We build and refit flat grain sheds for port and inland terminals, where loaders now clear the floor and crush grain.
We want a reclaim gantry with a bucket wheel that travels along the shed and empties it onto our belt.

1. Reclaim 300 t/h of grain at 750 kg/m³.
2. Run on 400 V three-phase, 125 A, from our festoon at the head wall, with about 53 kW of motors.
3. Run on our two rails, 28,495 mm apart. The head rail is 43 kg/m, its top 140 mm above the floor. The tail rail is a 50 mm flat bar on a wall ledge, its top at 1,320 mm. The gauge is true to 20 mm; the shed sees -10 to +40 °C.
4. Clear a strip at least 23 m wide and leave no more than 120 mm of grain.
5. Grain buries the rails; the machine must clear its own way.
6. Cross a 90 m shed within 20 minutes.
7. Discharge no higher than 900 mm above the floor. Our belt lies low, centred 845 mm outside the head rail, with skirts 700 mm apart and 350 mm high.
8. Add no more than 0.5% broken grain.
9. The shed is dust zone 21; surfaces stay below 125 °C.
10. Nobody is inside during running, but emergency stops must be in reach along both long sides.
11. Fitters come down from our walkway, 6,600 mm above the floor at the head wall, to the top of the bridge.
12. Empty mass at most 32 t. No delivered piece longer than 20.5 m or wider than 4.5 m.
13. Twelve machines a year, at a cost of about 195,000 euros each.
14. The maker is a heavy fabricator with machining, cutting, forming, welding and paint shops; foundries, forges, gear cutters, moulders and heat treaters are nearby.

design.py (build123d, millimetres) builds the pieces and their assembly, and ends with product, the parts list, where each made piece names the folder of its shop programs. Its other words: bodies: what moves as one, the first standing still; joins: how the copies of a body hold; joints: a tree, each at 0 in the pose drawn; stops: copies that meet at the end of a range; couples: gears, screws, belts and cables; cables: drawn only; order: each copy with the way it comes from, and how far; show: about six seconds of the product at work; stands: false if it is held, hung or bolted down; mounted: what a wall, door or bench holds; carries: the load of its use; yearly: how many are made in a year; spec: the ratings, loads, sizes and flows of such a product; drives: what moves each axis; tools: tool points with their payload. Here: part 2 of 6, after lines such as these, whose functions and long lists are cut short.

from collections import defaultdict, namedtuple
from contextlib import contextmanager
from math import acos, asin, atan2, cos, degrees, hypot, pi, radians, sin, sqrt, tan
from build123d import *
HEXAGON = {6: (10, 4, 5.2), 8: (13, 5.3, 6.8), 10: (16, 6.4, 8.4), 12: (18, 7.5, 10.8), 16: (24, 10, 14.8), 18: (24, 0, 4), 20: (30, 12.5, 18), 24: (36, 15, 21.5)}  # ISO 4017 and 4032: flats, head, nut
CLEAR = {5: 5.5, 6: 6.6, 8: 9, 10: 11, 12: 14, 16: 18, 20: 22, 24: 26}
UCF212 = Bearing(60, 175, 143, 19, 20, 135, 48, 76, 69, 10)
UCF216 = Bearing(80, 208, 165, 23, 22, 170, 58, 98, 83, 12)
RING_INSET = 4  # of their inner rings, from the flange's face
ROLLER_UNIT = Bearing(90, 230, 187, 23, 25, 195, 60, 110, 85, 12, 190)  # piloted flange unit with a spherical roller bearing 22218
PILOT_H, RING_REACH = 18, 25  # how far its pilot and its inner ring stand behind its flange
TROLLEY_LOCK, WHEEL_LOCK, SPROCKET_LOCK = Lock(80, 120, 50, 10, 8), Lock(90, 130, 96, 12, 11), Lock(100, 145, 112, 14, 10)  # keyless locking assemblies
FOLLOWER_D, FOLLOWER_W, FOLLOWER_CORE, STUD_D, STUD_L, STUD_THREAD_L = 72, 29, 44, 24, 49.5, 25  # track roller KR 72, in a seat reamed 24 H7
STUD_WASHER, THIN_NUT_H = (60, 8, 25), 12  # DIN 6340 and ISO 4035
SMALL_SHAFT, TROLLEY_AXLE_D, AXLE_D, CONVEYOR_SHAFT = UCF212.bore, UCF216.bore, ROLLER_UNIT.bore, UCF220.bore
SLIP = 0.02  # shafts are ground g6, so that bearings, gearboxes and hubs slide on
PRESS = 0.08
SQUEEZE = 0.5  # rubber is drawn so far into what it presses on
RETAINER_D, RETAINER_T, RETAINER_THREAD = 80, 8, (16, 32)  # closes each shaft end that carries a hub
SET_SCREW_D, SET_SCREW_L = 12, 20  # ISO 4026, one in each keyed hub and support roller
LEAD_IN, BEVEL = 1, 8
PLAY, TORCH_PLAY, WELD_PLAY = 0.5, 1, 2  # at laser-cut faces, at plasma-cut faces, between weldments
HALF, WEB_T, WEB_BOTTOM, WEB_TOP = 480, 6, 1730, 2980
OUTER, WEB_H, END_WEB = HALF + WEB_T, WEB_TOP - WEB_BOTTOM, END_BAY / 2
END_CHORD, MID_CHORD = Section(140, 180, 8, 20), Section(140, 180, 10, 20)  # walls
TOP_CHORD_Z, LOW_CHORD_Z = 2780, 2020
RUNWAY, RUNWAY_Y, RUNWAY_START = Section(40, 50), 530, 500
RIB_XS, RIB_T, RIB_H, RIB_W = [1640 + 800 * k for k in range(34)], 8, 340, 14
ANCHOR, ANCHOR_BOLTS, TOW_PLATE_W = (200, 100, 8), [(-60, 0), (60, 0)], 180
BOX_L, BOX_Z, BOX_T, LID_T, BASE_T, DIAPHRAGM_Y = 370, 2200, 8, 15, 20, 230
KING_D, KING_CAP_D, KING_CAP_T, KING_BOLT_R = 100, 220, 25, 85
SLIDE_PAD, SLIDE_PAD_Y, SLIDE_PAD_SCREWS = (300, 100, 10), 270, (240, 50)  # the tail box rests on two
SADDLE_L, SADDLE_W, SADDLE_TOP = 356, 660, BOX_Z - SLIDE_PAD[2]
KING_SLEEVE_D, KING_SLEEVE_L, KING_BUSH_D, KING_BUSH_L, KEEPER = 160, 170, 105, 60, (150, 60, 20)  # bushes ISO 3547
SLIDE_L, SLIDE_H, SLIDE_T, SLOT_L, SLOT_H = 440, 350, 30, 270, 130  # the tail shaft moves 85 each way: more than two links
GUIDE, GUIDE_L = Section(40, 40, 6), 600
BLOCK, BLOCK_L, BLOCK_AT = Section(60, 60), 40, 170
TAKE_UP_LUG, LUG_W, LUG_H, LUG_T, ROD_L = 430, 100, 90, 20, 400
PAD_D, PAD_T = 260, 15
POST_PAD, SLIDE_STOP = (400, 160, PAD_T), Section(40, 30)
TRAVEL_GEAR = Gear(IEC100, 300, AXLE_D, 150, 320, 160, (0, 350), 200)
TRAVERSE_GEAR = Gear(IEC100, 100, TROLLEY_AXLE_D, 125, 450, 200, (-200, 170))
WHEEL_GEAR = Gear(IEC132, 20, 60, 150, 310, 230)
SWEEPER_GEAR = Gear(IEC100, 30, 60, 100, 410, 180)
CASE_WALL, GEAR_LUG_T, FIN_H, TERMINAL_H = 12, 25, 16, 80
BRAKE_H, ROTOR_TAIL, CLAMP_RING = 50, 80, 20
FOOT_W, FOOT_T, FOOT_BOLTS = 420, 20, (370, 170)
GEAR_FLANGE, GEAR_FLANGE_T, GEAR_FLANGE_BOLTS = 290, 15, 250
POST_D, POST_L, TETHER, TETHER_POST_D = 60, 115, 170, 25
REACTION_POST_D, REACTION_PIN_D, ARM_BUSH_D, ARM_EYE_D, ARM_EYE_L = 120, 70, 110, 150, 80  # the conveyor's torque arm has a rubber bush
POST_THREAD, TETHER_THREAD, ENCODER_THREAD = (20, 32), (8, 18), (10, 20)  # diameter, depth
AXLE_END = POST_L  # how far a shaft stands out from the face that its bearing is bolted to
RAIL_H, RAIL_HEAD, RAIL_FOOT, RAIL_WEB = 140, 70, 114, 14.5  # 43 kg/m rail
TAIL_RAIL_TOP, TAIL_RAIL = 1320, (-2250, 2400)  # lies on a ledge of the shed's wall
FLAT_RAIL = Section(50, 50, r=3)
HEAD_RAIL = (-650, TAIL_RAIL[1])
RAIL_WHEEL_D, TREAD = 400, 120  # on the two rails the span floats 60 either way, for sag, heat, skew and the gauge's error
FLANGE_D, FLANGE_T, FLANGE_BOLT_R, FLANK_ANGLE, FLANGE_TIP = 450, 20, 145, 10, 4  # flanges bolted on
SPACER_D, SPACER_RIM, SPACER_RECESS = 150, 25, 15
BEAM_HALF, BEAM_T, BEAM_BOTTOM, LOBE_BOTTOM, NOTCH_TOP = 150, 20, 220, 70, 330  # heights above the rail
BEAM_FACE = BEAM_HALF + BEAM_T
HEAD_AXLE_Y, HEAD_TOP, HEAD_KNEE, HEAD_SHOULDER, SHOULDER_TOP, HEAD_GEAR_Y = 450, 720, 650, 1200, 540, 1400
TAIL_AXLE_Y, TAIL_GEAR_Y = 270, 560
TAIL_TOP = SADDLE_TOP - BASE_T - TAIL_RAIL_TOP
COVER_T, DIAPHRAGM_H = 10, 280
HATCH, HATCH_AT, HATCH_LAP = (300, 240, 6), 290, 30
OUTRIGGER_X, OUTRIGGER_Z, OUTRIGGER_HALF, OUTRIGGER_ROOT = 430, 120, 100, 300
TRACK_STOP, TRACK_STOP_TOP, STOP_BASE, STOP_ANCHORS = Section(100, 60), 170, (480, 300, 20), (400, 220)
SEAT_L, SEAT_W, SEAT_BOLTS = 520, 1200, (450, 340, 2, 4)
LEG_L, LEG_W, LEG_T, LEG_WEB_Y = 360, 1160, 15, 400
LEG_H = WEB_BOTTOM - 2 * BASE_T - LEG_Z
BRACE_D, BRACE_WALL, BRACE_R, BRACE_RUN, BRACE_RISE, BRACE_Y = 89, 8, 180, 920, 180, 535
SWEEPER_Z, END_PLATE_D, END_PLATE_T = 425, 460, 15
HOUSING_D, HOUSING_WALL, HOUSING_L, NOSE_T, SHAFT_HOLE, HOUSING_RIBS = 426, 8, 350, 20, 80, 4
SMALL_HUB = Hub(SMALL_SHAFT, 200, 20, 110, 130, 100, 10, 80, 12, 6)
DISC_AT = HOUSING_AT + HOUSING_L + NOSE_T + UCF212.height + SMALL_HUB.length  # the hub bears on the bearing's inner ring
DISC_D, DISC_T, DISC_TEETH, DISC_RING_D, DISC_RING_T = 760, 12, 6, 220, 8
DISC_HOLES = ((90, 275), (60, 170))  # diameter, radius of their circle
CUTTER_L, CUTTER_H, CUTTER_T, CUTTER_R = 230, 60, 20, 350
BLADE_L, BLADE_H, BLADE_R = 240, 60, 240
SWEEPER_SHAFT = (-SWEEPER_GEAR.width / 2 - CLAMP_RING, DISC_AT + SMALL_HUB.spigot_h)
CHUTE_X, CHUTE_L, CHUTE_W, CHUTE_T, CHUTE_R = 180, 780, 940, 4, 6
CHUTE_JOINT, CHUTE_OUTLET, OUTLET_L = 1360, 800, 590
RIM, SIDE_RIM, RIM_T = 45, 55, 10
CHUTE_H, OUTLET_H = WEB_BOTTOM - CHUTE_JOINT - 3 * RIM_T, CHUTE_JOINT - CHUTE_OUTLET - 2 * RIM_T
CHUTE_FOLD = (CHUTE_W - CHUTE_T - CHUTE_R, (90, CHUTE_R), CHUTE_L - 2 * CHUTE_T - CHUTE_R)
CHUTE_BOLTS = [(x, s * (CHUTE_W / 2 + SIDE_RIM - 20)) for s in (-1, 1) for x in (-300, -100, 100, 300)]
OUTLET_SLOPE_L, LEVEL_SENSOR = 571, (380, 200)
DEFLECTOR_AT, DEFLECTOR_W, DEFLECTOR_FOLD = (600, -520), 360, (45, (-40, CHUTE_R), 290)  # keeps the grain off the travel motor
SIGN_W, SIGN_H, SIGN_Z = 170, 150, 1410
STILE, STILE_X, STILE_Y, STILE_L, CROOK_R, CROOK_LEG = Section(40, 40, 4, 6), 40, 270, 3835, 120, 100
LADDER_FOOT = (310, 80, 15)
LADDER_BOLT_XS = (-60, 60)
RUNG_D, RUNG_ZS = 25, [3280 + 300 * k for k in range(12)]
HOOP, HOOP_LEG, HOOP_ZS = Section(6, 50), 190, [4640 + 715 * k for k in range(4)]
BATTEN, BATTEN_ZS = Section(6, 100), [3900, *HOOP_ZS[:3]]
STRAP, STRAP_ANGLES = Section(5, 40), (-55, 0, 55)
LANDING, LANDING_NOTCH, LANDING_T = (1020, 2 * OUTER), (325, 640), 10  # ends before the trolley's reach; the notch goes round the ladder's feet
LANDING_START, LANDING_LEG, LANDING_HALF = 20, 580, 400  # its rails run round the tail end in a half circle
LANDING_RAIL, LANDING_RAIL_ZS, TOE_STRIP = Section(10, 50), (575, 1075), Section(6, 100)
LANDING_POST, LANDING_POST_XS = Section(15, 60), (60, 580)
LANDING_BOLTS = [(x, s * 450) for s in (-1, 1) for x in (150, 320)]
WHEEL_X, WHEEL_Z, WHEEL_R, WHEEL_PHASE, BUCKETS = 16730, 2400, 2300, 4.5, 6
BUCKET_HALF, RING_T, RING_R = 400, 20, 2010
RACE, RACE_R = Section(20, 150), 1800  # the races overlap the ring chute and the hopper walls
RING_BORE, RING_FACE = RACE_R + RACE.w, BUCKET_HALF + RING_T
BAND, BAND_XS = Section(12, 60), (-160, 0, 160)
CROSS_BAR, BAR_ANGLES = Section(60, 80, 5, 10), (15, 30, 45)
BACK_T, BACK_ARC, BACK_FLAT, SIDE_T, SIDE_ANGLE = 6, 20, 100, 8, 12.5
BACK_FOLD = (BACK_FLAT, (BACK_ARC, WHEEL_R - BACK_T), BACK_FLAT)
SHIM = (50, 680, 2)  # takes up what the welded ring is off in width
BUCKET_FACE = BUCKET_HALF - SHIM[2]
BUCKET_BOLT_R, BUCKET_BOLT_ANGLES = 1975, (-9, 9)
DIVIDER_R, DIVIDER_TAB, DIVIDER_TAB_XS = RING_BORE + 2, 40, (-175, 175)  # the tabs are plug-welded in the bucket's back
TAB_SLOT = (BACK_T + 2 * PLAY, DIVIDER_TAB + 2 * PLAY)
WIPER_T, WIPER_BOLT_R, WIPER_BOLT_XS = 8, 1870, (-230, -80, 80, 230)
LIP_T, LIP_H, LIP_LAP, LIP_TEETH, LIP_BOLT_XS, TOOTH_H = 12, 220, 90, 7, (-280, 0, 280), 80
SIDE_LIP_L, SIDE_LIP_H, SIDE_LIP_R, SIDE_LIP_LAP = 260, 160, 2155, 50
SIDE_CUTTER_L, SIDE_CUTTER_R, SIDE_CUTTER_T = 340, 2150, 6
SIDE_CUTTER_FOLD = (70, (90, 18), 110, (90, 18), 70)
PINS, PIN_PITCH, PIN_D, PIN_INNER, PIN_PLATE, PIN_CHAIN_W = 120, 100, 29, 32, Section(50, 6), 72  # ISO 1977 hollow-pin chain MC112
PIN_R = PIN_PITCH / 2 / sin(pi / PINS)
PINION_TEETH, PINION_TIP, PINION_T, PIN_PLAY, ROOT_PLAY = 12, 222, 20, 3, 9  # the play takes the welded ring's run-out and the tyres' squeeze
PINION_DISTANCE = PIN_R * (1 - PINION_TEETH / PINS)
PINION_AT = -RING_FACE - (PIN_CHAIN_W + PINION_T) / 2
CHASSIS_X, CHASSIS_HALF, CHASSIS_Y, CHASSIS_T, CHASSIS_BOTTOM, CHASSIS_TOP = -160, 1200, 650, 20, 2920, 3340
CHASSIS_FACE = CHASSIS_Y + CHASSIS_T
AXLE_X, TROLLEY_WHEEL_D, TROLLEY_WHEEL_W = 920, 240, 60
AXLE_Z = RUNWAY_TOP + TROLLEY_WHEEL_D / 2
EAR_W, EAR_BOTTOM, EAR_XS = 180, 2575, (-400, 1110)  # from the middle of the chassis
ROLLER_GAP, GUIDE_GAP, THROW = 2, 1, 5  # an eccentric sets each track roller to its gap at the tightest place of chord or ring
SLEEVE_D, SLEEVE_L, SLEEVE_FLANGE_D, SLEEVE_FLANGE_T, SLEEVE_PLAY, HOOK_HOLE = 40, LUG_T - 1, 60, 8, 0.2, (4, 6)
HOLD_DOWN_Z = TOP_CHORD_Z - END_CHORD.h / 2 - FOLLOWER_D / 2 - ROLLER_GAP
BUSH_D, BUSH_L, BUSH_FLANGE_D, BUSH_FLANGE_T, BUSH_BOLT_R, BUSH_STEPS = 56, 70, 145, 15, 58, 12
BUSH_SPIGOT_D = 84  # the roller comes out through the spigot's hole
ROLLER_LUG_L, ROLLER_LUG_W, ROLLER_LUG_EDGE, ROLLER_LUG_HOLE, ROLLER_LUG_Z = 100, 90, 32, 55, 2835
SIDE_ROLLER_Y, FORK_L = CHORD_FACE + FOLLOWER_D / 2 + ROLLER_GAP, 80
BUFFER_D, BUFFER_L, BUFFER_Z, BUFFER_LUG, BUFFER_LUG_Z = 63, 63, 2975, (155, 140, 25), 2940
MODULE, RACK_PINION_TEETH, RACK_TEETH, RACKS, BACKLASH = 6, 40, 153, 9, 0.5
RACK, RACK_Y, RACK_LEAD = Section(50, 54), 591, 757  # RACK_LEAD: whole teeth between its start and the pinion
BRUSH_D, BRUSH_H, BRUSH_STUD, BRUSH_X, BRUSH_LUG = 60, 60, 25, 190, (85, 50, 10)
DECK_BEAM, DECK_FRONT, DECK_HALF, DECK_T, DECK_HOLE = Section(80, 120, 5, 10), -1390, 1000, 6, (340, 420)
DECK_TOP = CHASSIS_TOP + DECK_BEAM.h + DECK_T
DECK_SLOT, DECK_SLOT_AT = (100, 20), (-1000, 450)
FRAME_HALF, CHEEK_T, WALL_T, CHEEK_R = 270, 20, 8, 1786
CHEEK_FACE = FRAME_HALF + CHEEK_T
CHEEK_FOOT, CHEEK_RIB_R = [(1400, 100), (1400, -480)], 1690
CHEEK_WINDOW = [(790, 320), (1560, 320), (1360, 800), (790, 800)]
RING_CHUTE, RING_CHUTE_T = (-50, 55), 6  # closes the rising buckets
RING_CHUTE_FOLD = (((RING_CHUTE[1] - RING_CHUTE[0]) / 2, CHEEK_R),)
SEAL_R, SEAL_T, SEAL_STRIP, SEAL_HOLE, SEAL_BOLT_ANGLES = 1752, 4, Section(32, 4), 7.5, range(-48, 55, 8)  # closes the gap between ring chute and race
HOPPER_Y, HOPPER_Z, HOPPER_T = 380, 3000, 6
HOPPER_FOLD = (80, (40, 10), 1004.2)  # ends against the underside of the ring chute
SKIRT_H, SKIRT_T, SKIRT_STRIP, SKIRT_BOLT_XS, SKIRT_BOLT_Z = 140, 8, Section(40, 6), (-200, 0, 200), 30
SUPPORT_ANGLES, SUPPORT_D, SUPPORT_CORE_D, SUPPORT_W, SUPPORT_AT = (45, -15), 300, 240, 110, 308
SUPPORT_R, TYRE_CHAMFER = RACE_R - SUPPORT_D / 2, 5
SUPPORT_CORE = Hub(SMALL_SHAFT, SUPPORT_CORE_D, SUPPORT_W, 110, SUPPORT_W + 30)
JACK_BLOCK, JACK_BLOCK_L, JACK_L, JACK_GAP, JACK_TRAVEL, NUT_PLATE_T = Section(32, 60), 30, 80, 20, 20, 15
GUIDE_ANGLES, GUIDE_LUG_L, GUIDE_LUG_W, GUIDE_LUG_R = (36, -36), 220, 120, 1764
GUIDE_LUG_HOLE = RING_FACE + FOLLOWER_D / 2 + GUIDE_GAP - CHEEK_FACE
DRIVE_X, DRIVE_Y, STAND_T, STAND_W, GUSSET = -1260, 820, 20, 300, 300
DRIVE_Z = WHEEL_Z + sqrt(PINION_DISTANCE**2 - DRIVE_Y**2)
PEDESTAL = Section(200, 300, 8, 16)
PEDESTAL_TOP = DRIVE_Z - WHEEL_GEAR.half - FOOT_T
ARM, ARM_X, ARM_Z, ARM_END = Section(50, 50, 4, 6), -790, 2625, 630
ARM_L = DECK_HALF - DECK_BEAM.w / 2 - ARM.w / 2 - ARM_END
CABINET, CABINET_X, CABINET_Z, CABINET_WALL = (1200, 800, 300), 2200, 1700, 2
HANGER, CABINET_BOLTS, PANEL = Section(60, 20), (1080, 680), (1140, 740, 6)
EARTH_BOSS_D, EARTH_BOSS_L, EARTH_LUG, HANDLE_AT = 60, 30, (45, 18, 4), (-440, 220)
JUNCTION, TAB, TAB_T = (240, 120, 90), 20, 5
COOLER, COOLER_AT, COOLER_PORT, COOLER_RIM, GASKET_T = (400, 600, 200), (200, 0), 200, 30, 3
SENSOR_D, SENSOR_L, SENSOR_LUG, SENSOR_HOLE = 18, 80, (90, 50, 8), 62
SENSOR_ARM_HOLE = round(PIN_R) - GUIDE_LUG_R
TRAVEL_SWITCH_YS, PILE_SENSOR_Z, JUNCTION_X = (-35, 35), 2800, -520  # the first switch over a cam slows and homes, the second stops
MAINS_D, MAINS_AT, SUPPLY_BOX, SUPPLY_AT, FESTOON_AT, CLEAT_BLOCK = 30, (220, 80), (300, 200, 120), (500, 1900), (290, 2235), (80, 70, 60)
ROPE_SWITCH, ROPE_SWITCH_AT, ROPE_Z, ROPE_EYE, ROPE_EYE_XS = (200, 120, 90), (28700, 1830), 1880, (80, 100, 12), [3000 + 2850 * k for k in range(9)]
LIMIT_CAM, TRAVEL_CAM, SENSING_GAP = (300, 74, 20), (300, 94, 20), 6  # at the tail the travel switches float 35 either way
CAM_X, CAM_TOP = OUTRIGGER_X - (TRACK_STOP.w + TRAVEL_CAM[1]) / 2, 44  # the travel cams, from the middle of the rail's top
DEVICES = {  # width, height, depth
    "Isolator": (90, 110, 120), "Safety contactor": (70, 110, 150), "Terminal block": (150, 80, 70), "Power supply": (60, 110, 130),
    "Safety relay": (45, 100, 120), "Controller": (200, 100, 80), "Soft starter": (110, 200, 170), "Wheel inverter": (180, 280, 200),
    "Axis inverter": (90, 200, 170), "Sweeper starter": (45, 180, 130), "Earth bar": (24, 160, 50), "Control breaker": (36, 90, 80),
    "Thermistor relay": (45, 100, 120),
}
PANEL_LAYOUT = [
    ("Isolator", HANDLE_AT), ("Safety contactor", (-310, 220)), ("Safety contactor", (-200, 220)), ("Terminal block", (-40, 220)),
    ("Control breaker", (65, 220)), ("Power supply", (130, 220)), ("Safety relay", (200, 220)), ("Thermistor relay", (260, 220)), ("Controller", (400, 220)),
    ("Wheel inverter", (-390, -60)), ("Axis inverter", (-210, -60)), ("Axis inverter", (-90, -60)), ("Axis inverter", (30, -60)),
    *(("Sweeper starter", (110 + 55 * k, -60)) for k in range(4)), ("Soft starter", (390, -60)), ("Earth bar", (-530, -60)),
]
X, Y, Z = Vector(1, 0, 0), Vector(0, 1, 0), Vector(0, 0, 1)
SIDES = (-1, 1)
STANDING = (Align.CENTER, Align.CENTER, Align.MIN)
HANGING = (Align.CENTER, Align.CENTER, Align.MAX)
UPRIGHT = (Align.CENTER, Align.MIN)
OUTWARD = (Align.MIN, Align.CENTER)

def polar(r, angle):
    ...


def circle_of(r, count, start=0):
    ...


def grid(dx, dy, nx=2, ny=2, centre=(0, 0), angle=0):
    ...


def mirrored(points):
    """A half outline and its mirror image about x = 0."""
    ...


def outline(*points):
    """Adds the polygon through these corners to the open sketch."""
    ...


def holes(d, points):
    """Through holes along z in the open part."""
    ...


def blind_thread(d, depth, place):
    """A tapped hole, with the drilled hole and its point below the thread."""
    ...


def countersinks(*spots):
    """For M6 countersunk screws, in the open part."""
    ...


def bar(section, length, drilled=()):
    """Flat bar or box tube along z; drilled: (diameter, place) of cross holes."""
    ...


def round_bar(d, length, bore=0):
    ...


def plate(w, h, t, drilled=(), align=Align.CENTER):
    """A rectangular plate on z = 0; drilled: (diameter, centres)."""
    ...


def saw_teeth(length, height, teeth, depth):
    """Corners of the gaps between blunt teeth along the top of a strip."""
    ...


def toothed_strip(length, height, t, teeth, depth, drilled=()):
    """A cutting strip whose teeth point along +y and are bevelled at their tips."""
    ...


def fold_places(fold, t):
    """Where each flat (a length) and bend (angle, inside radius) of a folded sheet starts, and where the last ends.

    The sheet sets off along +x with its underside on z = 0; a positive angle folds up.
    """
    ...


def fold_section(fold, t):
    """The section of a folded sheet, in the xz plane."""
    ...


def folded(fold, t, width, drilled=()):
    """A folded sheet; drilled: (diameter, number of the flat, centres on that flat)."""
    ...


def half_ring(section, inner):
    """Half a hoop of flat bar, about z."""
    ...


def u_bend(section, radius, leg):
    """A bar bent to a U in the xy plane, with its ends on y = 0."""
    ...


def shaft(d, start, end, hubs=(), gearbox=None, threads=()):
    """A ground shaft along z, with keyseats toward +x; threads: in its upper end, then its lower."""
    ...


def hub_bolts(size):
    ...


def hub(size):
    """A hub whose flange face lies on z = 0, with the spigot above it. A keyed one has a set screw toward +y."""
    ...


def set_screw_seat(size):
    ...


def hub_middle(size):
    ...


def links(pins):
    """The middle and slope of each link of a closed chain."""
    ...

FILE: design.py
def make_take_up_lug():
    return plate(LUG_H, LUG_W, LUG_T, [(CLEAR[24], [(SLIDE_T + BLOCK.w / 2 - PAD_T, 0)])], OUTWARD)


def make_load_pad():
    """Spreads the moment of a take-up lug over the thin web."""
    return round_bar(PAD_D, PAD_T)


def make_post_pad():
    return plate(*POST_PAD)


def make_reaction_post():
    """Its pin stands in the rubber bush of the conveyor gearmotor's torque arm."""
    with BuildPart() as post:
        Cylinder(REACTION_POST_D / 2, POST_L, align=STANDING)
        Cylinder((REACTION_PIN_D - SLEEVE_PLAY) / 2, POST_L + ARM_EYE_L, align=STANDING)
        chamfer(post.edges().sort_by(Axis.Z)[-1], LEAD_IN)
        blind_thread(*RETAINER_THREAD, Pos(0, 0, POST_L + ARM_EYE_L))
    return post.part


def make_slide_stop():
    """Takes the chain's pull at the head into the web."""
    return bar(SLIDE_STOP, SLIDE_H - 2 * GUIDE.h)


# ======== Carriage, leg and bogie


def rail(half_section, corner, span):
    with BuildPart() as length:
        with BuildSketch(Plane.XZ) as section:
            outline(*mirrored(half_section))
            fillet(section.vertices().group_by(Axis.Y)[-1], corner)
        extrude(amount=(span[1] - span[0]) / 2, both=True)
    return length.part


def make_head_rail():
    foot, web, head = RAIL_FOOT / 2, RAIL_WEB / 2, RAIL_HEAD / 2
    return rail([(foot, 0), (foot, 11), (web, 27), (web, RAIL_H - 42), (head, RAIL_H - 32), (head, RAIL_H)], 13, HEAD_RAIL)


def make_tail_rail():
    return rail([(FLAT_RAIL.w / 2, 0), (FLAT_RAIL.w / 2, FLAT_RAIL.h)], FLAT_RAIL.r, TAIL_RAIL)


def make_stop_base():
    return plate(*STOP_BASE, [(CLEAR[20], grid(*STOP_ANCHORS))])  # its anchors belong to the shed, like the rails'


def make_head_track_stop():
    return bar(TRACK_STOP, RAIL_H + TRACK_STOP_TOP - STOP_BASE[2])


def make_tail_track_stop():
    return bar(TRACK_STOP, FLAT_RAIL.h + TRACK_STOP_TOP - STOP_BASE[2])


def beam_side(half_outline, axle_y):
    """A side plate of the carriage or bogie, which rests on the bearings' pilots and has open slots for the axles; y = 0 is the top of the rail."""
    with BuildPart() as side:
        with BuildSketch():
            outline(*mirrored(half_outline))
            with Locations(*[(s * axle_y, 0) for s in SIDES]):
                SlotCenterToCenter(RAIL_WHEEL_D, AXLE_D + 10, rotation=90, mode=Mode.SUBTRACT)
        extrude(amount=BEAM_T)
        holes(ROLLER_UNIT.pilot_d + PLAY, [(s * axle_y, RAIL_WHEEL_D / 2) for s in SIDES])
        holes(20, [p for s in SIDES for p in grid(ROLLER_UNIT.holes, ROLLER_UNIT.holes, centre=(s * axle_y, RAIL_WHEEL_D / 2))])
    return side.part


def make_carriage_side():
    end, lobe = HEAD_GEAR_Y + SWEEPER_GEAR.width / 2, HEAD_AXLE_Y + ROLLER_UNIT.side / 2 + BEAM_T
    return beam_side([(lobe, LOBE_BOTTOM), (HEAD_KNEE, BEAM_BOTTOM), (end, BEAM_BOTTOM), (end, NOTCH_TOP), (HEAD_SHOULDER, NOTCH_TOP), (HEAD_SHOULDER, SHOULDER_TOP), (HEAD_KNEE, HEAD_TOP)], HEAD_AXLE_Y)


def make_bogie_side():
    end = TAIL_GEAR_Y + SWEEPER_GEAR.width / 2
    return beam_side([(end, LOBE_BOTTOM), (end, NOTCH_TOP), (SADDLE_W / 2 + BEAM_T, NOTCH_TOP), (SADDLE_W / 2, TAIL_TOP)], TAIL_AXLE_Y)


def hatch_bolts(centre=(0, 0)):
    return grid(HATCH[0] - HATCH_LAP, HATCH[1] - HATCH_LAP, centre=centre)


def make_carriage_cover():
    with BuildPart() as cover:
        with BuildSketch():
            Rectangle(hypot(HEAD_SHOULDER - HEAD_KNEE, HEAD_TOP - SHOULDER_TOP), 2 * BEAM_HALF, align=OUTWARD)
            with Locations((HATCH_AT, 0)):
                RectangleRounded(HATCH[0] - 2 * HATCH_LAP, HATCH[1] - 2 * HATCH_LAP, HATCH_LAP, mode=Mode.SUBTRACT)
        extrude(amount=COVER_T)
        holes(6, hatch_bolts((HATCH_AT, 0)))
    return cover.part


def make_hatch():
    return plate(*HATCH, [(CLEAR[6], hatch_bolts())])


def make_switch_shelf():
    """The floor of an outrigger; its origin is on the side plate."""
    return plate(OUTRIGGER_X + TRACK_STOP.w / 2 - BEAM_FACE, 2 * OUTRIGGER_HALF, COVER_T, [(SENSOR_D, [(CAM_X - BEAM_FACE, y) for y in TRAVEL_SWITCH_YS])], OUTWARD)


def make_buffer_arm():
    """Its origin is the middle of the rail's top."""
    low, tip = LOBE_BOTTOM + COVER_T, OUTRIGGER_X + TRACK_STOP.w / 2
    with BuildPart() as arm:
        with BuildSketch():
            outline((BEAM_FACE, low), (tip, low), (tip, 2 * OUTRIGGER_Z - low), (BEAM_FACE, OUTRIGGER_ROOT))
        extrude(amount=BUFFER_LUG[2])
        holes(12, [(OUTRIGGER_X, OUTRIGGER_Z)])
    return arm.part


def make_beam_diaphragm():
    return plate(2 * BEAM_HALF, DIAPHRAGM_H, COVER_T, align=UPRIGHT)


def pad_screws():
    return [p for s in SIDES for p in grid(*SLIDE_PAD_SCREWS, centre=(0, s * SLIDE_PAD_Y))]


def make_bogie_saddle():
    return plate(SADDLE_L, SADDLE_W, BASE_T, [(6, pad_screws()), (KING_BUSH_D + 2 * WELD_PLAY, [(0, 0)])])


def make_bogie_floor():
    """Holds the lower end of the king pin's sleeve."""
    return plate(2 * BEAM_HALF, 2 * DIAPHRAGM_Y, LID_T, [(KING_BUSH_D + 2 * WELD_PLAY, [(0, 0)])])


def make_king_sleeve():
    with BuildPart() as sleeve:
        Cylinder(KING_SLEEVE_D / 2, KING_SLEEVE_L, align=STANDING)
        Hole(KING_BUSH_D / 2)
        chamfer(sleeve.edges().filter_by(GeomType.CIRCLE), LEAD_IN)
    return sleeve.part


def make_leg_seat():
    return plate(SEAT_L, SEAT_W, BASE_T, [(20, grid(*SEAT_BOLTS))])


def make_leg_flange():
    return plate(SEAT_L, SEAT_W, BASE_T, [(CLEAR[20], grid(*SEAT_BOLTS))])


def make_leg_plate():
    return plate(LEG_W, LEG_H, LEG_T, align=UPRIGHT)


def make_leg_web():
    return plate(LEG_L - 2 * LEG_T, LEG_H, LEG_T, align=UPRIGHT)


def make_leg_gusset():
    """Stands on the leg's seat and props the low chord."""
    return plate(SEAT_W / 2 - OUTER, LOW_CHORD_Z - END_CHORD.h / 2 - WEB_BOTTOM, LEG_T, align=Align.MIN)


def make_knee_brace():
    with BuildPart() as brace:
        with BuildLine():
            Line((0, 0), (BRACE_RUN, 0))
            CenterArc((BRACE_RUN, BRACE_R), BRACE_R, -90, 90)
            Line((BRACE_RUN + BRACE_R, BRACE_R), (BRACE_RUN + BRACE_R, BRACE_R + BRACE_RISE))
        with BuildSketch(Plane.YZ):
            Circle(BRACE_D / 2)
            Circle(BRACE_D / 2 - BRACE_WALL, mode=Mode.SUBTRACT)
        sweep()
    return brace.part


def make_rail_wheel():
    with BuildPart() as wheel:
        Cylinder(RAIL_WHEEL_D / 2, TREAD, align=STANDING)
        Hole(WHEEL_LOCK.d / 2)
        chamfer(wheel.edges().filter_by(GeomType.CIRCLE).group_by(SortBy.RADIUS)[0], LEAD_IN)
        holes(CLEAR[16], circle_of(FLANGE_BOLT_R, 4, 45))
    return wheel.part


def make_wheel_flange():
    """Its flank, on z = 0, leans away from the rail and ends in a chamfer."""
    bore, tread, tip = (SPACER_D + PLAY) / 2, RAIL_WHEEL_D / 2, FLANGE_D / 2
    lean = (tip - FLANGE_TIP - tread) * tan(radians(FLANK_ANGLE))
    with BuildPart() as flange:
        with BuildSketch(Plane.XZ):
            outline((bore, 0), (tread, 0), (tip - FLANGE_TIP, lean), (tip, lean + FLANGE_TIP), (tip, FLANGE_T), (bore, FLANGE_T))
        revolve(axis=Axis.Z)
        holes(CLEAR[16], circle_of(FLANGE_BOLT_R, 4, 45))
    return flange.part


def make_wheel_spacer():
    """Centres a flange, and takes the wheel's side thrust to the bearing's inner ring."""
    with BuildPart() as spacer:
        Cylinder(ROLLER_UNIT.ring_d / 2, BEAM_FACE - RING_REACH - TREAD / 2, align=STANDING)
        Cylinder(SPACER_D / 2, SPACER_RIM, align=STANDING)
        Hole((AXLE_D + SLEEVE_PLAY) / 2)
        Cylinder(WHEEL_LOCK.d / 2, SPACER_RECESS, align=STANDING, mode=Mode.SUBTRACT)
        ends = spacer.edges().filter_by(GeomType.CIRCLE).group_by(Axis.Z)
        chamfer(ends[0] + ends[-1], LEAD_IN)
    return spacer.part


TRAVEL_GEAR_AT = BEAM_FACE + POST_L + TRAVEL_GEAR.width / 2


def make_drive_axle():
    return shaft(AXLE_D, -BEAM_FACE - AXLE_END, TRAVEL_GEAR_AT + TRAVEL_GEAR.width / 2, gearbox=TRAVEL_GEAR_AT)


def make_idle_axle():
    return shaft(AXLE_D, -BEAM_FACE - AXLE_END, BEAM_FACE + AXLE_END, threads=[ENCODER_THREAD])


def make_torque_post():
    with BuildPart() as post:
        Cylinder(POST_D / 2, POST_L, align=STANDING)
        blind_thread(*POST_THREAD, Pos(0, 0, POST_L))
    return post.part


def make_tether_post():
    with BuildPart() as post:
        Cylinder(TETHER_POST_D / 2, POST_L, align=STANDING)
        blind_thread(*TETHER_THREAD, Pos(0, 0, POST_L))
    return post.part


# ======== Sweepers


def make_sweeper_end_plate():
    with BuildPart() as end:
        with BuildSketch():
            Circle(END_PLATE_D / 2)
            Rectangle(2 * BEAM_FACE, SWEEPER_Z - BEAM_BOTTOM, align=(Align.CENTER, Align.MAX))
        extrude(amount=END_PLATE_T)
        Hole(SHAFT_HOLE / 2)
        holes(12, grid(GEAR_FLANGE_BOLTS, GEAR_FLANGE_BOLTS))
    return end.part


def make_sweeper_housing():
    return round_bar(HOUSING_D, HOUSING_L, HOUSING_D - 2 * HOUSING_WALL)


def make_housing_rib():
    return plate((END_PLATE_D - HOUSING_D) / 2, HOUSING_L, RIB_T, align=Align.MIN)


def make_sweeper_nose():
    with BuildPart() as nose:
        Cylinder(END_PLATE_D / 2, NOSE_T, align=STANDING)
        Hole(SHAFT_HOLE / 2)
        holes(16, grid(UCF212.holes, UCF212.holes))
    return nose.part


SWEEPER_KEY = DISC_AT + hub_middle(SMALL_HUB)


def make_sweeper_shaft():
    return shaft(SMALL_SHAFT, *SWEEPER_SHAFT, [SWEEPER_KEY], 0, [RETAINER_THREAD])


def make_flange_hub():
    return hub(SMALL_HUB)


def make_retainer():
    return round_bar(RETAINER_D, RETAINER_T, CLEAR[16])


def make_disc_ring():
    with BuildPart() as ring:
        Cylinder(DISC_RING_D / 2, DISC_RING_T, align=STANDING)
        Hole((SMALL_HUB.spigot_d + PLAY) / 2)
        holes(CLEAR[12], hub_bolts(SMALL_HUB))
    return ring.part


def make_sweeper_disc():
    with BuildPart() as disc:
        with BuildSketch():
            Circle(DISC_D / 2)
            with PolarLocations(CUTTER_R, DISC_TEETH):
                Rectangle(CUTTER_H, CUTTER_T + PLAY, align=OUTWARD, mode=Mode.SUBTRACT)
        extrude(amount=DISC_T)
        Hole((SMALL_HUB.spigot_d + PLAY) / 2)
        holes(CLEAR[12], hub_bolts(SMALL_HUB))
        for d, r in DISC_HOLES:
            holes(d, circle_of(r, DISC_TEETH))
    return disc.part


def make_rim_cutter():
    return toothed_strip(CUTTER_L, CUTTER_H, CUTTER_T, 3, CUTTER_H / 3)


def make_face_cutter():
    return toothed_strip(BLADE_L, BLADE_H, DISC_T, 3, BLADE_H * 2 / 3)


# ======== Chute


def chute_rim(length, drilled=()):
    with BuildPart() as rim:
        with BuildSketch():
            Rectangle(length + 2 * RIM, CHUTE_W + 2 * SIDE_RIM)
            Rectangle(length - 2 * CHUTE_T, CHUTE_W - 2 * CHUTE_T, mode=Mode.SUBTRACT)
        extrude(amount=RIM_T)
        if drilled:
            holes(drilled, CHUTE_BOLTS)
    return rim.part


def make_chute_seat():
    return chute_rim(CHUTE_L, 10)


def make_chute_flange():
    return chute_rim(CHUTE_L, CLEAR[10])


def make_outlet_flange():
    return chute_rim(OUTLET_L)


def make_chute_half():
    return folded(CHUTE_FOLD, CHUTE_T, CHUTE_H)


def make_outlet_side():
    with BuildPart() as side:
        with BuildSketch():
            outline((0, 0), (OUTLET_L, 0), (CHUTE_L, OUTLET_H), (0, OUTLET_H))
        extrude(amount=CHUTE_T)
    return side.part


def make_outlet_front():
    return plate(CHUTE_W - 2 * CHUTE_T, OUTLET_H, CHUTE_T, align=UPRIGHT)


def make_outlet_slope():
    return plate(CHUTE_W - 2 * CHUTE_T, OUTLET_SLOPE_L, CHUTE_T, [(SENSOR_D, [LEVEL_SENSOR])], UPRIGHT)


def make_motor_deflector():
    return folded(DEFLECTOR_FOLD, CHUTE_T, DEFLECTOR_W)


def make_warning_plate():
    with BuildPart() as sign:
        with BuildSketch():
            outline((-SIGN_W / 2, 0), (SIGN_W / 2, 0), (0, SIGN_H))
        extrude(amount=CHUTE_T)
    return sign.part


# ======== Ladder


def make_stile():
    return bar(STILE, STILE_L)


def make_stile_crook():
    return u_bend(STILE, CROOK_R, CROOK_LEG)


def make_ladder_foot():
    return plate(*LADDER_FOOT, [(CLEAR[12], [(x, 0) for x in LADDER_BOLT_XS])])


def make_rung():
    return round_bar(RUNG_D, 2 * STILE_Y - STILE.w)


def make_batten():
    return bar(BATTEN, 2 * CROOK_R - STILE.w)


def make_cage_hoop():
    return u_bend(HOOP, STILE_Y, HOOP_LEG)


def make_cage_strap():
    return bar(STRAP, HOOP_ZS[-1] - HOOP_ZS[0] + HOOP.h)


def make_landing():
    """Lies on the head lid and on the tops of the webs."""
    with BuildPart() as landing_plate:
        with BuildSketch():
            Rectangle(*LANDING, align=OUTWARD)
            Rectangle(*LANDING_NOTCH, align=OUTWARD, mode=Mode.SUBTRACT)
        extrude(amount=LANDING_T)
        holes(CLEAR[12], LANDING_BOLTS)
    return landing_plate.part


def make_landing_post():
    return bar(LANDING_POST, LANDING_RAIL_ZS[-1] + LANDING_RAIL.h / 2)


def make_landing_rail():
    return u_bend(LANDING_RAIL, LANDING_HALF - LANDING_RAIL.w / 2, LANDING_LEG)


def make_toe_strip():
    return u_bend(TOE_STRIP, LANDING_HALF - TOE_STRIP.w / 2, LANDING_LEG)


# ======== Bucket wheel


def chain_bolts():
    """Every second pin of one ring segment."""
    return circle_of(PIN_R, PINS // 2, 360 / PINS - 180 / BUCKETS)[: PINS // 2 // BUCKETS]


def make_ring_segment():
    with BuildPart() as segment:
        with BuildSketch(Plane.XZ.rotated((0, 0, -180 / BUCKETS))), Locations((RING_BORE, 0)):
            Rectangle(RING_R - RING_BORE, RING_T, align=Align.MIN)
        revolve(axis=Axis.Z, revolution_arc=360 / BUCKETS)
        holes(12, chain_bolts())
        holes(16, [polar(BUCKET_BOLT_R, angle) for angle in BUCKET_BOLT_ANGLES])
    return segment.part


def make_race():
    return half_ring(RACE, RACE_R)


def make_ring_band():
    return half_ring(BAND, RING_BORE - BAND.w)


def make_cross_bar():
    return bar(CROSS_BAR, 2 * BUCKET_HALF)


def make_bucket_side():
    inside = WHEEL_R - BACK_T
    shoulder = Vector(polar(inside, BACK_ARC / 2))
    corner = shoulder + Vector(polar(BACK_FLAT, BACK_ARC / 2 + 90))
    heel = Vector(polar(DIVIDER_R, SIDE_ANGLE))
    with BuildPart() as side:
        with BuildSketch():
            with BuildLine():
                ThreePointArc((shoulder.X, -shoulder.Y), (inside, 0), shoulder)
                ThreePointArc((heel.X, -heel.Y), (heel.length, 0), heel)
                for s in SIDES:
                    Polyline(*[(p.X, s * p.Y) for p in (shoulder, corner, heel)])
            make_face()
        extrude(amount=SIDE_T)
        holes(CLEAR[16], [polar(BUCKET_BOLT_R, angle) for angle in BUCKET_BOLT_ANGLES])
    return side.part


def make_bucket_shim():
    return plate(*SHIM, [(CLEAR[16], [(0, polar(BUCKET_BOLT_R, angle)[1]) for angle in BUCKET_BOLT_ANGLES])])


def make_bucket_back():
    rows = [(CLEAR[12], flat, [(x, y) for y in LIP_BOLT_XS]) for flat, x in ((0, LIP_LAP / 2), (2, BACK_FLAT - LIP_LAP / 2))]
    blank = folded(BACK_FOLD, BACK_T, 2 * BUCKET_FACE, rows)
    middle = fold_places((BACK_FLAT, (BACK_ARC / 2, WHEEL_R - BACK_T)), BACK_T)[-1]
    with BuildPart() as back:
        add(blank)
        with Locations(*[middle * Pos(0, x) for x in DIVIDER_TAB_XS]):
            Box(*TAB_SLOT, 4 * BACK_T, mode=Mode.SUBTRACT)
    return back.part


def make_bucket_divider():
    """The floor that the bucket's two mouths share."""
    with BuildPart() as divider:
        with BuildSketch():
            Rectangle(WHEEL_R - BACK_T - DIVIDER_R, 2 * (BUCKET_FACE - SIDE_T), align=OUTWARD)
            with Locations(*[(0, x) for x in DIVIDER_TAB_XS]):
                Rectangle(WHEEL_R - BACK_T / 2 - DIVIDER_R, DIVIDER_TAB, align=OUTWARD)
        extrude(amount=BACK_T)
        holes(6, [(WIPER_BOLT_R - DIVIDER_R, x) for x in WIPER_BOLT_XS])
    return divider.part


def make_bucket_wiper():
    """Carries the divider on to the ring chute: its foot passes under the bands and the races. x is the wheel's radius."""
    foot, top = CHEEK_R + RING_CHUTE_T - SQUEEZE, WIPER_BOLT_R + SKIRT_STRIP.w / 2
    with BuildPart() as wiper:
        with BuildSketch():
            with Locations((foot, 0)):
                Rectangle(top - foot, 2 * (RING_FACE - RACE.h - PLAY), align=OUTWARD)
                Rectangle(RACE_R - PLAY - foot, 2 * (CHEEK_FACE - ROLLER_GAP), align=OUTWARD)
            with Locations(*[(RING_BORE - BAND.w - PLAY, x) for x in BAND_XS]):
                Rectangle(top - foot, BAND.h + 2 * PLAY, align=OUTWARD, mode=Mode.SUBTRACT)
        extrude(amount=WIPER_T)
        holes(CLEAR[6], [(WIPER_BOLT_R, x) for x in WIPER_BOLT_XS])
    return wiper.part


def make_wiper_strip():
    return plate(SKIRT_STRIP.w, 2 * (RING_FACE - RACE.h), SKIRT_STRIP.h, [(CLEAR[6], [(0, x) for x in WIPER_BOLT_XS])])


def make_bucket_lip():
    return toothed_strip(2 * (BUCKET_FACE - SIDE_T) - 4, LIP_H, LIP_T, LIP_TEETH, TOOTH_H, [(12, [(x, LIP_LAP / 2) for x in LIP_BOLT_XS])])


def make_side_lip():
    return toothed_strip(SIDE_LIP_L, SIDE_LIP_H, LIP_T, 3, TOOTH_H * 3 / 4)


def make_side_cutter():
    """A toothed channel that breaks into the pile while the wheel traverses."""
    section, flats = fold_section(SIDE_CUTTER_FOLD, SIDE_CUTTER_T), fold_places(SIDE_CUTTER_FOLD, SIDE_CUTTER_T)
    with BuildPart() as cutter:
        extrude(section, amount=SIDE_CUTTER_L / 2, both=True)
        for edge in (flats[0] * Rot(0, 0, 90), flats[-1] * Rot(0, 0, -90)):
            with BuildSketch(Plane(edge)):
                for gap in saw_teeth(SIDE_CUTTER_L, 0, 4, TOOTH_H / 2):
                    outline(*gap)
            extrude(amount=SIDE_CUTTER_T, mode=Mode.SUBTRACT)
    return cutter.part


def make_pin_chain():
    """Bolted to the ring through every second hollow pin, it is the wheel's pin gear."""
    pins = circle_of(PIN_R, PINS)
    with BuildPart() as chain:
        for layer in (0, 1):
            with Locations(*[link * Pos(0, 0, s * (PIN_INNER / 2 + (0.5 + layer) * PIN_PLATE.h)) for link in links(pins)[layer::2] for s in SIDES]):
                Box(PIN_PITCH + PIN_PLATE.w, PIN_PLATE.w, PIN_PLATE.h)
        with Locations(*pins):
            Cylinder(PIN_D / 2, PIN_CHAIN_W)
        holes(CLEAR[12], pins)
    return chain.part


def pin_flank(turn):
    """Where a pin grazes the pinion once the wheel has turned so many degrees past full mesh."""
    pin = Vector(polar(PIN_R, -turn)) - X * PINION_DISTANCE
    pitch_point = X * (PIN_R - PINION_DISTANCE)
    return (pin + (pitch_point - pin).normalized() * (PIN_D / 2 + PIN_PLAY)).rotate(Axis.Z, turn * PINS / PINION_TEETH)


def make_wheel_pinion():
    flank = [pin_flank(turn) for turn in (0.5, 2.5, 4.5)]
    other = [(p.X, -p.Y) for p in flank]
    with BuildSketch() as gap:
        with BuildLine():
            ThreePointArc(other[0], (PIN_R - PINION_DISTANCE - PIN_D / 2 - ROOT_PLAY, 0), flank[0])
            ThreePointArc(*flank)
            ThreePointArc(*other)
            Line(flank[-1], other[-1])
        make_face()
    with BuildPart() as pinion:
        with BuildSketch():
            Circle(PINION_TIP)
            with PolarLocations(0, PINION_TEETH):
                add(gap.sketch, mode=Mode.SUBTRACT)
        extrude(amount=PINION_T)
        Hole((SMALL_HUB.spigot_d + PLAY) / 2)
        holes(CLEAR[12], hub_bolts(SMALL_HUB))
    return pinion.part


PINION_KEY = PINION_AT + hub_middle(SMALL_HUB)


def make_pinion_shaft():
    return shaft(SMALL_SHAFT, DRIVE_X - WHEEL_GEAR.width / 2 - CLAMP_RING, PINION_AT + SMALL_HUB.spigot_h, [PINION_KEY], DRIVE_X, [RETAINER_THREAD])


# ======== Trolley


def make_trolley_side():
    """Its origin is midway between the axles."""
    low, ear, top = (z - AXLE_Z for z in (CHASSIS_BOTTOM, EAR_BOTTOM, CHASSIS_TOP))
    with BuildPart() as side:
        with BuildSketch():
            with Locations((0, low)):
                Rectangle(2 * CHASSIS_HALF, top - low, align=UPRIGHT)
            with Locations(*[(x, ear) for x in EAR_XS]):
                Rectangle(EAR_W, low - ear, align=UPRIGHT)
            with Locations(*[(s * AXLE_X, low) for s in SIDES]):
                SlotCenterToCenter(-2 * low, TROLLEY_AXLE_D + 10, rotation=90, mode=Mode.SUBTRACT)
        extrude(amount=CHASSIS_T)
        for s, ear_x in zip(SIDES, EAR_XS):
            holes(20, grid(UCF216.holes, UCF216.holes, centre=(s * AXLE_X, 0)))
            holes(BUSH_SPIGOT_D + PLAY, [(ear_x, HOLD_DOWN_Z - AXLE_Z)])
            holes(12, [(ear_x + x, HOLD_DOWN_Z - AXLE_Z + z) for x, z in circle_of(BUSH_BOLT_R, 2, 90)])
    return side.part


def make_deck_cross_beam():
    return bar(DECK_BEAM, 2 * (DECK_HALF - DECK_BEAM.w))


def make_deck_side_beam():
    return bar(DECK_BEAM, -CHEEK_FACE - DECK_FRONT)


def make_deck():
    with BuildPart() as deck:
        with BuildSketch():
            Rectangle(-RING_FACE - DECK_FRONT, 2 * DECK_HALF, align=OUTWARD)
            with Locations((CHASSIS_X - AXLE_X - DECK_FRONT, 0)):
                RectangleRounded(*DECK_HOLE, 30, mode=Mode.SUBTRACT)
            with Locations(*[(DECK_SLOT_AT[0] - DECK_FRONT, s * DECK_SLOT_AT[1]) for s in SIDES]):
                SlotOverall(*DECK_SLOT, mode=Mode.SUBTRACT)
        extrude(amount=DECK_T)
    return deck.part

def make_cheek():
    """One side of a horseshoe frame, about the wheel's axis."""
    low, high = RING_CHUTE
    with BuildPart() as cheek:
        with BuildSketch():
            with BuildLine():
                rim = CenterArc((0, 0), CHEEK_R, low, high - low)
                rib = CenterArc((0, 0), CHEEK_RIB_R, low, -low / 2)
                Polyline(rim @ 1, (CHASSIS_FACE, CHASSIS_TOP - WHEEL_Z), (CHASSIS_FACE, CHEEK_FOOT[0][1]), *CHEEK_FOOT, rib @ 1)
                Line(rib @ 0, rim @ 0)
            make_face()
        extrude(amount=CHEEK_T, dir=Z)
        with BuildSketch() as window:
            outline(*CHEEK_WINDOW)
            fillet(window.vertices(), 60)
        extrude(amount=CHEEK_T, mode=Mode.SUBTRACT)
        with BuildSketch():
            for angle in SUPPORT_ANGLES:
                with Locations(*grid(UCF212.holes, UCF212.holes, centre=polar(SUPPORT_R, angle), angle=angle)):
                    SlotCenterToCenter(JACK_TRAVEL, CLEAR[16], rotation=angle)
        extrude(amount=CHEEK_T, mode=Mode.SUBTRACT)
        holes(SHAFT_HOLE + JACK_TRAVEL, [polar(SUPPORT_R, angle) for angle in SUPPORT_ANGLES])
        holes(6, seal_bolts())
    return cheek.part


def make_nut_plate():
    """Slides on the cheek with a support roller's bearing."""
    return plate(UCF212.side, UCF212.side, NUT_PLATE_T, [(SHAFT_HOLE, [(0, 0)]), (16, grid(UCF212.holes, UCF212.holes))])


def seal_bolts():
    return [polar(SEAL_R + SEAL_STRIP.w / 2, angle) for angle in SEAL_BOLT_ANGLES]


def seal_arc(outer, t, notch_r):
    """An arc along a cheek's rim, notched from notch_r outward round the guide rollers' lugs."""
    low, high = RING_CHUTE
    with BuildPart() as arc:
        with BuildSketch(Plane.XZ.rotated((0, 0, low))), Locations((SEAL_R, 0)):
            Rectangle(outer - SEAL_R, t, align=Align.MIN)
        revolve(axis=Axis.Z, revolution_arc=high - low)
        with Locations(*[Rot(0, 0, angle) * Pos(notch_r, 0) for angle in GUIDE_ANGLES]):
            Box(2 * LUG_T, GUIDE_LUG_W + LUG_T, t, align=(*OUTWARD, Align.MIN), mode=Mode.SUBTRACT)
        holes(SEAL_HOLE, seal_bolts())
    return arc.part


def make_ring_seal():
    return seal_arc(RACE_R + SQUEEZE, SEAL_T, GUIDE_LUG_R - LUG_T + WELD_PLAY)


def make_seal_strip():
    return seal_arc(SEAL_R + SEAL_STRIP.w, SEAL_STRIP.h, GUIDE_LUG_R - WELD_PLAY)


def make_hopper_wall():
    """Closes the horseshoe over the girder."""
    ledge, low = CHASSIS_TOP - WHEEL_Z, HOPPER_Z - WHEEL_Z
    with BuildPart() as wall:
        with BuildSketch():
            with BuildLine():
                rim = CenterArc((0, 0), CHEEK_R, RING_CHUTE[1], 180 - 2 * RING_CHUTE[1])
                Polyline(rim @ 0, *mirrored([(CHASSIS_FACE, ledge), (CHASSIS_Y, ledge), (CHASSIS_Y, low)]), rim @ 1)
            make_face()
        extrude(amount=WALL_T, dir=Z)
    return wall.part


def make_hopper_side():
    return folded(HOPPER_FOLD, HOPPER_T, 2 * FRAME_HALF, [(6, 0, [(SKIRT_BOLT_Z, y) for y in SKIRT_BOLT_XS])])


def make_skirt():
    return plate(SKIRT_H, 2 * FRAME_HALF - 20, SKIRT_T, [(CLEAR[6], [(SKIRT_H - SKIRT_STRIP.w / 2, y) for y in SKIRT_BOLT_XS])], OUTWARD)


def make_skirt_strip():
    return plate(SKIRT_STRIP.w, 2 * FRAME_HALF - 20, SKIRT_STRIP.h, [(CLEAR[6], [(0, y) for y in SKIRT_BOLT_XS])])


def make_ring_chute():
    return folded(RING_CHUTE_FOLD, RING_CHUTE_T, 2 * CHEEK_FACE)


def make_pedestal():
    return bar(PEDESTAL, PEDESTAL_TOP - BASE_T - DECK_TOP)


def make_pedestal_plate():
    return plate(FOOT_W, WHEEL_GEAR.width, BASE_T, [(16, grid(*FOOT_BOLTS)), (40, [(0, 0)])])


def make_bearing_stand():
    top = UCF212.side / 2 + 15
    with BuildPart() as stand:
        with BuildSketch():
            outline(*mirrored([(STAND_W / 2, DECK_TOP - DRIVE_Z), (top, top)]))
        extrude(amount=STAND_T)
        Hole(SHAFT_HOLE / 2)
        holes(16, grid(UCF212.holes, UCF212.holes))
    return stand.part


def make_stand_gusset():
    with BuildPart() as gusset:
        with BuildSketch():
            outline((0, 0), (GUSSET, 0), (GUSSET, STAND_T), (STAND_T, GUSSET), (0, GUSSET))
        extrude(amount=COVER_T)
    return gusset.part


def make_torque_plate():
    """Hangs under the front cross beam; its origin is the hole."""
    top = CHASSIS_TOP - AXLE_Z - TRAVERSE_GEAR.lug[1]
    front = DECK_FRONT - (CHASSIS_X - AXLE_X + TRAVERSE_GEAR.lug[0])
    with BuildPart() as hanger:
        with BuildSketch():
            outline((-POST_D / 2, -POST_D / 2), (POST_D / 2, -POST_D / 2), (POST_D / 2, top), (front, top))
        extrude(amount=GEAR_LUG_T)
        Hole(10)
    return hanger.part


def make_buffer_lug():
    return plate(*BUFFER_LUG, [(12, [(CHASSIS_Y - RUNWAY_Y, BUFFER_Z - BUFFER_LUG_Z)])], Align.MIN)


def make_brush_lug():
    return plate(*BRUSH_LUG, [(CLEAR[12], [(CHASSIS_Y - RACK_Y, 0)])], OUTWARD)


def make_side_roller_lug():
    """Its fork straddles an ear of the trolley's side."""
    with BuildPart() as lug:
        with BuildSketch():
            with Locations((-FORK_L, ROLLER_LUG_EDGE - ROLLER_LUG_W / 2)):
                Rectangle(FORK_L + ROLLER_LUG_L, ROLLER_LUG_W, align=OUTWARD)
            with Locations((-FORK_L, SIDE_ROLLER_Y - CHASSIS_Y - CHASSIS_T / 2)):
                Rectangle(FORK_L, CHASSIS_T + 2 * PLAY, align=OUTWARD, mode=Mode.SUBTRACT)
        extrude(amount=LUG_T)
        holes(SLEEVE_D, [(ROLLER_LUG_HOLE, 0)])
    return lug.part


def make_guide_roller_lug():
    return plate(GUIDE_LUG_L, GUIDE_LUG_W, LUG_T, [(SLEEVE_D, [(GUIDE_LUG_HOLE, 0)])], OUTWARD)


def hook_holes():
    return [Rot(0, 0, 45 + 90 * k) * Pos(SLEEVE_FLANGE_D / 2, 0, SLEEVE_FLANGE_T / 2) * Rot(0, 90, 0) for k in range(4)]


def make_eccentric_sleeve():
    """Turned with a hook spanner. It is shorter than the lug is thick, so the track roller's nut clamps it."""
    with BuildPart() as sleeve:
        Cylinder(SLEEVE_FLANGE_D / 2, SLEEVE_FLANGE_T, align=STANDING)
        Cylinder((SLEEVE_D - SLEEVE_PLAY) / 2, SLEEVE_L, align=HANGING)
        chamfer(sleeve.edges().sort_by(Axis.Z)[0], LEAD_IN)
        holes(STUD_D, [(THROW, 0)])
        with Locations(*hook_holes()):
            Hole(HOOK_HOLE[0] / 2, HOOK_HOLE[1])
    return sleeve.part


def make_hold_down_bush():
    """The track roller screws into it off centre; the flange is bolted on at the step that gives the gap."""
    with BuildPart() as bush:
        Cylinder(BUSH_FLANGE_D / 2, BUSH_FLANGE_T, align=STANDING)
        Cylinder(BUSH_SPIGOT_D / 2, CHASSIS_T, align=HANGING)
        Cylinder(BUSH_D / 2, BUSH_L, align=HANGING)
        chamfer(bush.edges().sort_by(Axis.Z)[0], LEAD_IN)
        holes(STUD_D, [(THROW, 0)])
        holes(CLEAR[12], circle_of(BUSH_BOLT_R, BUSH_STEPS))
    return bush.part


def make_jack_block():
    return bar(JACK_BLOCK, JACK_BLOCK_L, [(16, Pos())])


def make_trolley_wheel():
    with BuildPart() as wheel:
        Cylinder(TROLLEY_WHEEL_D / 2, TROLLEY_WHEEL_W, align=STANDING)
        Hole(TROLLEY_LOCK.d / 2)
        chamfer(wheel.edges().filter_by(GeomType.CIRCLE), LEAD_IN)
    return wheel.part


def make_support_roller():
    """Its inner face lies on z = 0; it slides off its shaft when the tyre is worn."""
    size = SUPPORT_CORE
    with BuildPart() as core:
        Cylinder(size.flange_d / 2, size.flange_t, align=HANGING)
        Cylinder(size.boss_d / 2, size.length, align=HANGING)
        Hole(size.bore / 2)
        ends = core.edges().filter_by(GeomType.CIRCLE).group_by(Axis.Z)
        chamfer(ends[0] + ends[-1], LEAD_IN)
        with Locations(set_screw_seat(size)):
            Hole(SET_SCREW_D / 2, size.boss_d / 2)
    return core.part


def make_roller_tyre():
    with BuildPart() as tyre:
        Cylinder(SUPPORT_D / 2, SUPPORT_W, align=STANDING)
        chamfer(tyre.edges().filter_by(GeomType.CIRCLE), TYRE_CHAMFER)
        Hole((SUPPORT_CORE_D - PRESS) / 2)
    return tyre.part


def make_roller_spacer():
    return round_bar(UCF212.ring_d, SUPPORT_AT - FRAME_HALF + RING_INSET, SMALL_SHAFT + 2)


def make_roller_shaft():
    return shaft(SMALL_SHAFT, -SUPPORT_AT - SUPPORT_CORE.length, SUPPORT_AT + SUPPORT_CORE.length, threads=[RETAINER_THREAD] * 2)


def make_traverse_axle():
    return shaft(TROLLEY_AXLE_D, -CHASSIS_FACE - UCF216.height, CHASSIS_FACE + UCF216.height, gearbox=0)


def make_trailing_axle():
    return shaft(TROLLEY_AXLE_D, -CHASSIS_FACE - UCF216.height, CHASSIS_FACE + AXLE_END, threads=[ENCODER_THREAD])


def make_rack_pinion():
    pitch_r = MODULE * RACK_PINION_TEETH / 2
    base_r, root_r, tip_r = pitch_r * cos(radians(20)), pitch_r - 1.25 * MODULE, pitch_r + MODULE

    def involute(r):
        return degrees(tan(acos(base_r / r)) - acos(base_r / r))

    half = degrees((MODULE * pi / 2 - BACKLASH) / 2 / pitch_r) + involute(pitch_r)
    blend = 0.3 * MODULE
    radii = [root_r + blend + (tip_r - root_r - blend) * k / 6 for k in range(7)]
    feet = [polar(root_r, s * (half + degrees(blend / root_r))) for s in SIDES]
    with BuildSketch() as tooth:
        with BuildLine():
            flanks = [Spline(*[polar(r, s * (half - involute(r))) for r in radii]) for s in SIDES]
            ThreePointArc(flanks[0] @ 1, (tip_r, 0), flanks[1] @ 1)
            for flank, foot in zip(flanks, feet):
                TangentArc(flank @ 0, foot, tangent=-(flank % 0))
            Polyline(feet[0], (0, 0), feet[1])
        make_face()
    with BuildPart() as pinion:
        with BuildSketch():
            Circle(root_r)
            with PolarLocations(0, RACK_PINION_TEETH):
                add(tooth.sketch)
        extrude(amount=RACK.w, dir=Z)
        Hole(TROLLEY_LOCK.d / 2)
        chamfer(pinion.edges(Select.LAST).filter_by(GeomType.CIRCLE), LEAD_IN)
    return pinion.part


def make_drop_post():
    return bar(ARM, CHASSIS_TOP - ARM_Z + ARM.h / 2)


def make_tow_arm():
    return bar(ARM, ARM_L)


def make_tow_plate():
    """Reaches from under the tow arm to the energy chain's moving end, which is at its origin."""
    with BuildPart() as tow:
        with BuildSketch(), Locations((0, -ANCHOR[1] / 2)):
            Rectangle(ANCHOR[0], TOW_PLATE_W, align=UPRIGHT)
        extrude(amount=ANCHOR[2])
        holes(8, ANCHOR_BOLTS)
    return tow.part


# ======== Electrical fittings


def make_sensor_lug():
    return plate(*SENSOR_LUG, [(SENSOR_D, [(SENSOR_HOLE, 0)])], OUTWARD)


def make_sensor_arm():
    """Holds the rotation sensor over the heads of the pin chain's bolts."""
    return plate(SENSOR_ARM_HOLE + SENSOR_LUG[1] / 2, *SENSOR_LUG[1:], [(SENSOR_D, [(SENSOR_ARM_HOLE, 0)])], OUTWARD)


def make_rope_eye():
    return plate(*ROPE_EYE, [(CLEAR[8], [(SENSOR_HOLE, 0)])], OUTWARD)


def make_earth_boss():
    with BuildPart() as boss:
        Cylinder(EARTH_BOSS_D / 2, EARTH_BOSS_L, align=STANDING)
        blind_thread(*TETHER_THREAD, Pos(0, 0, EARTH_BOSS_L))
    return boss.part


def make_limit_cam():
    return plate(*LIMIT_CAM, align=UPRIGHT)


def make_travel_cam():
    return plate(*TRAVEL_CAM, align=UPRIGHT)


def make_cabinet_hanger():
    return plate(HANGER.w, CABINET[1], HANGER.h, [(12, [(0, s * CABINET_BOLTS[1] / 2) for s in SIDES])])


def tab_holes(size, centre=(0, 0)):
    return [(centre[0], centre[1] + s * (size[1] + TAB) / 2) for s in SIDES]


def make_mounting_panel():
    return plate(*PANEL, [(CLEAR[12], grid(*CABINET_BOLTS)), (5, [p for name, centre in PANEL_LAYOUT for p in tab_holes(DEVICES[name], centre)])])


def back_plate(size):
    return plate(size[0], size[1] + 2 * TAB, RIB_T, [(5, tab_holes(size))])


def make_junction_plate():
    return back_plate(JUNCTION)


def make_supply_plate():
    return back_plate(SUPPLY_BOX)


def cooler_bolts(centre=(0, 0)):
    return [p for p in grid((COOLER[0] + COOLER_RIM) / 2, (COOLER[1] + COOLER_RIM) / 2, 3, 3, centre) if p != centre]


def make_cooler_gasket():
    with BuildPart() as gasket:
        with BuildSketch():
            Rectangle(COOLER[0] + 2 * COOLER_RIM, COOLER[1] + 2 * COOLER_RIM)
            Rectangle(*COOLER[:2], mode=Mode.SUBTRACT)
        extrude(amount=GASKET_T)
        holes(CLEAR[8], cooler_bolts())
    return gasket.part


# ======== Bought parts


def hexagon(d, height):
    """The blank of a bolt's head or a nut."""
    flats = HEXAGON[d][0]
    with BuildPart() as blank:
        with BuildSketch():
            RegularPolygon(flats / 2, 6, major_radius=False)
        extrude(amount=height)
    return blank.part


def make_bolt(d, length):
    head = hexagon(d, HEXAGON[d][1])
    with BuildPart() as bolt:
        add(head)
        Cylinder(d / 2, length, align=HANGING)
    return bolt.part


def make_flight_bolt():
    plain = make_bolt(10, 40)
    with BuildPart() as bolt:
        add(plain)
        Cylinder(11, 1.5, align=STANDING)
    return bolt.part


def make_nut(d, height=None):
    blank = hexagon(d, height or HEXAGON[d][2])
    with BuildPart() as nut:
        add(blank)
        Hole(d / 2)
    return nut.part


def make_flight_nut():
    blank = hexagon(10, HEXAGON[10][2])
    with BuildPart() as nut:
        add(blank)
        Cylinder(7.5, 11.4, align=STANDING)
        Hole(5)
    return nut.part


def make_stud_washer():
    return round_bar(*STUD_WASHER)


def make_locking_assembly(size):
    """Its screws draw slit cones together, which grip shaft and hub."""
    with BuildPart() as rings:
        Cylinder((size.d - SLIP) / 2, size.length)
        Hole(size.bore / 2)
        with Locations(*[(*p, size.length / 2) for p in circle_of((size.d + size.bore) / 4, size.screws)]):
            Cylinder(0.75 * size.screw, size.screw, align=STANDING)
    return rings.part


def make_king_bush():
    return round_bar(KING_BUSH_D + PRESS, KING_BUSH_L, KING_D + 0.1)


def make_slide_pad():
    with BuildPart() as pad:
        Box(*SLIDE_PAD, align=STANDING)
        countersinks(*[(*p, SLIDE_PAD[2]) for p in grid(*SLIDE_PAD_SCREWS)])
    return pad.part


def make_liner_screw():
    with BuildPart() as screw:
        Cylinder(3, 16, align=HANGING)
        Cone(3, 6.72, 3.72, align=HANGING)
    return screw.part


def make_panel_screw():
    with BuildPart() as screw:
        Cylinder(2.5, 10, align=HANGING)
        Cylinder(4.25, 5, align=STANDING)
    return screw.part


def make_set_screw(d, length):
    with BuildPart() as screw:
        Cylinder(d / 2, length, align=HANGING)
        with BuildSketch():
            RegularPolygon(d / 4, 6, major_radius=False)
        extrude(amount=-0.4 * length, mode=Mode.SUBTRACT)
    return screw.part
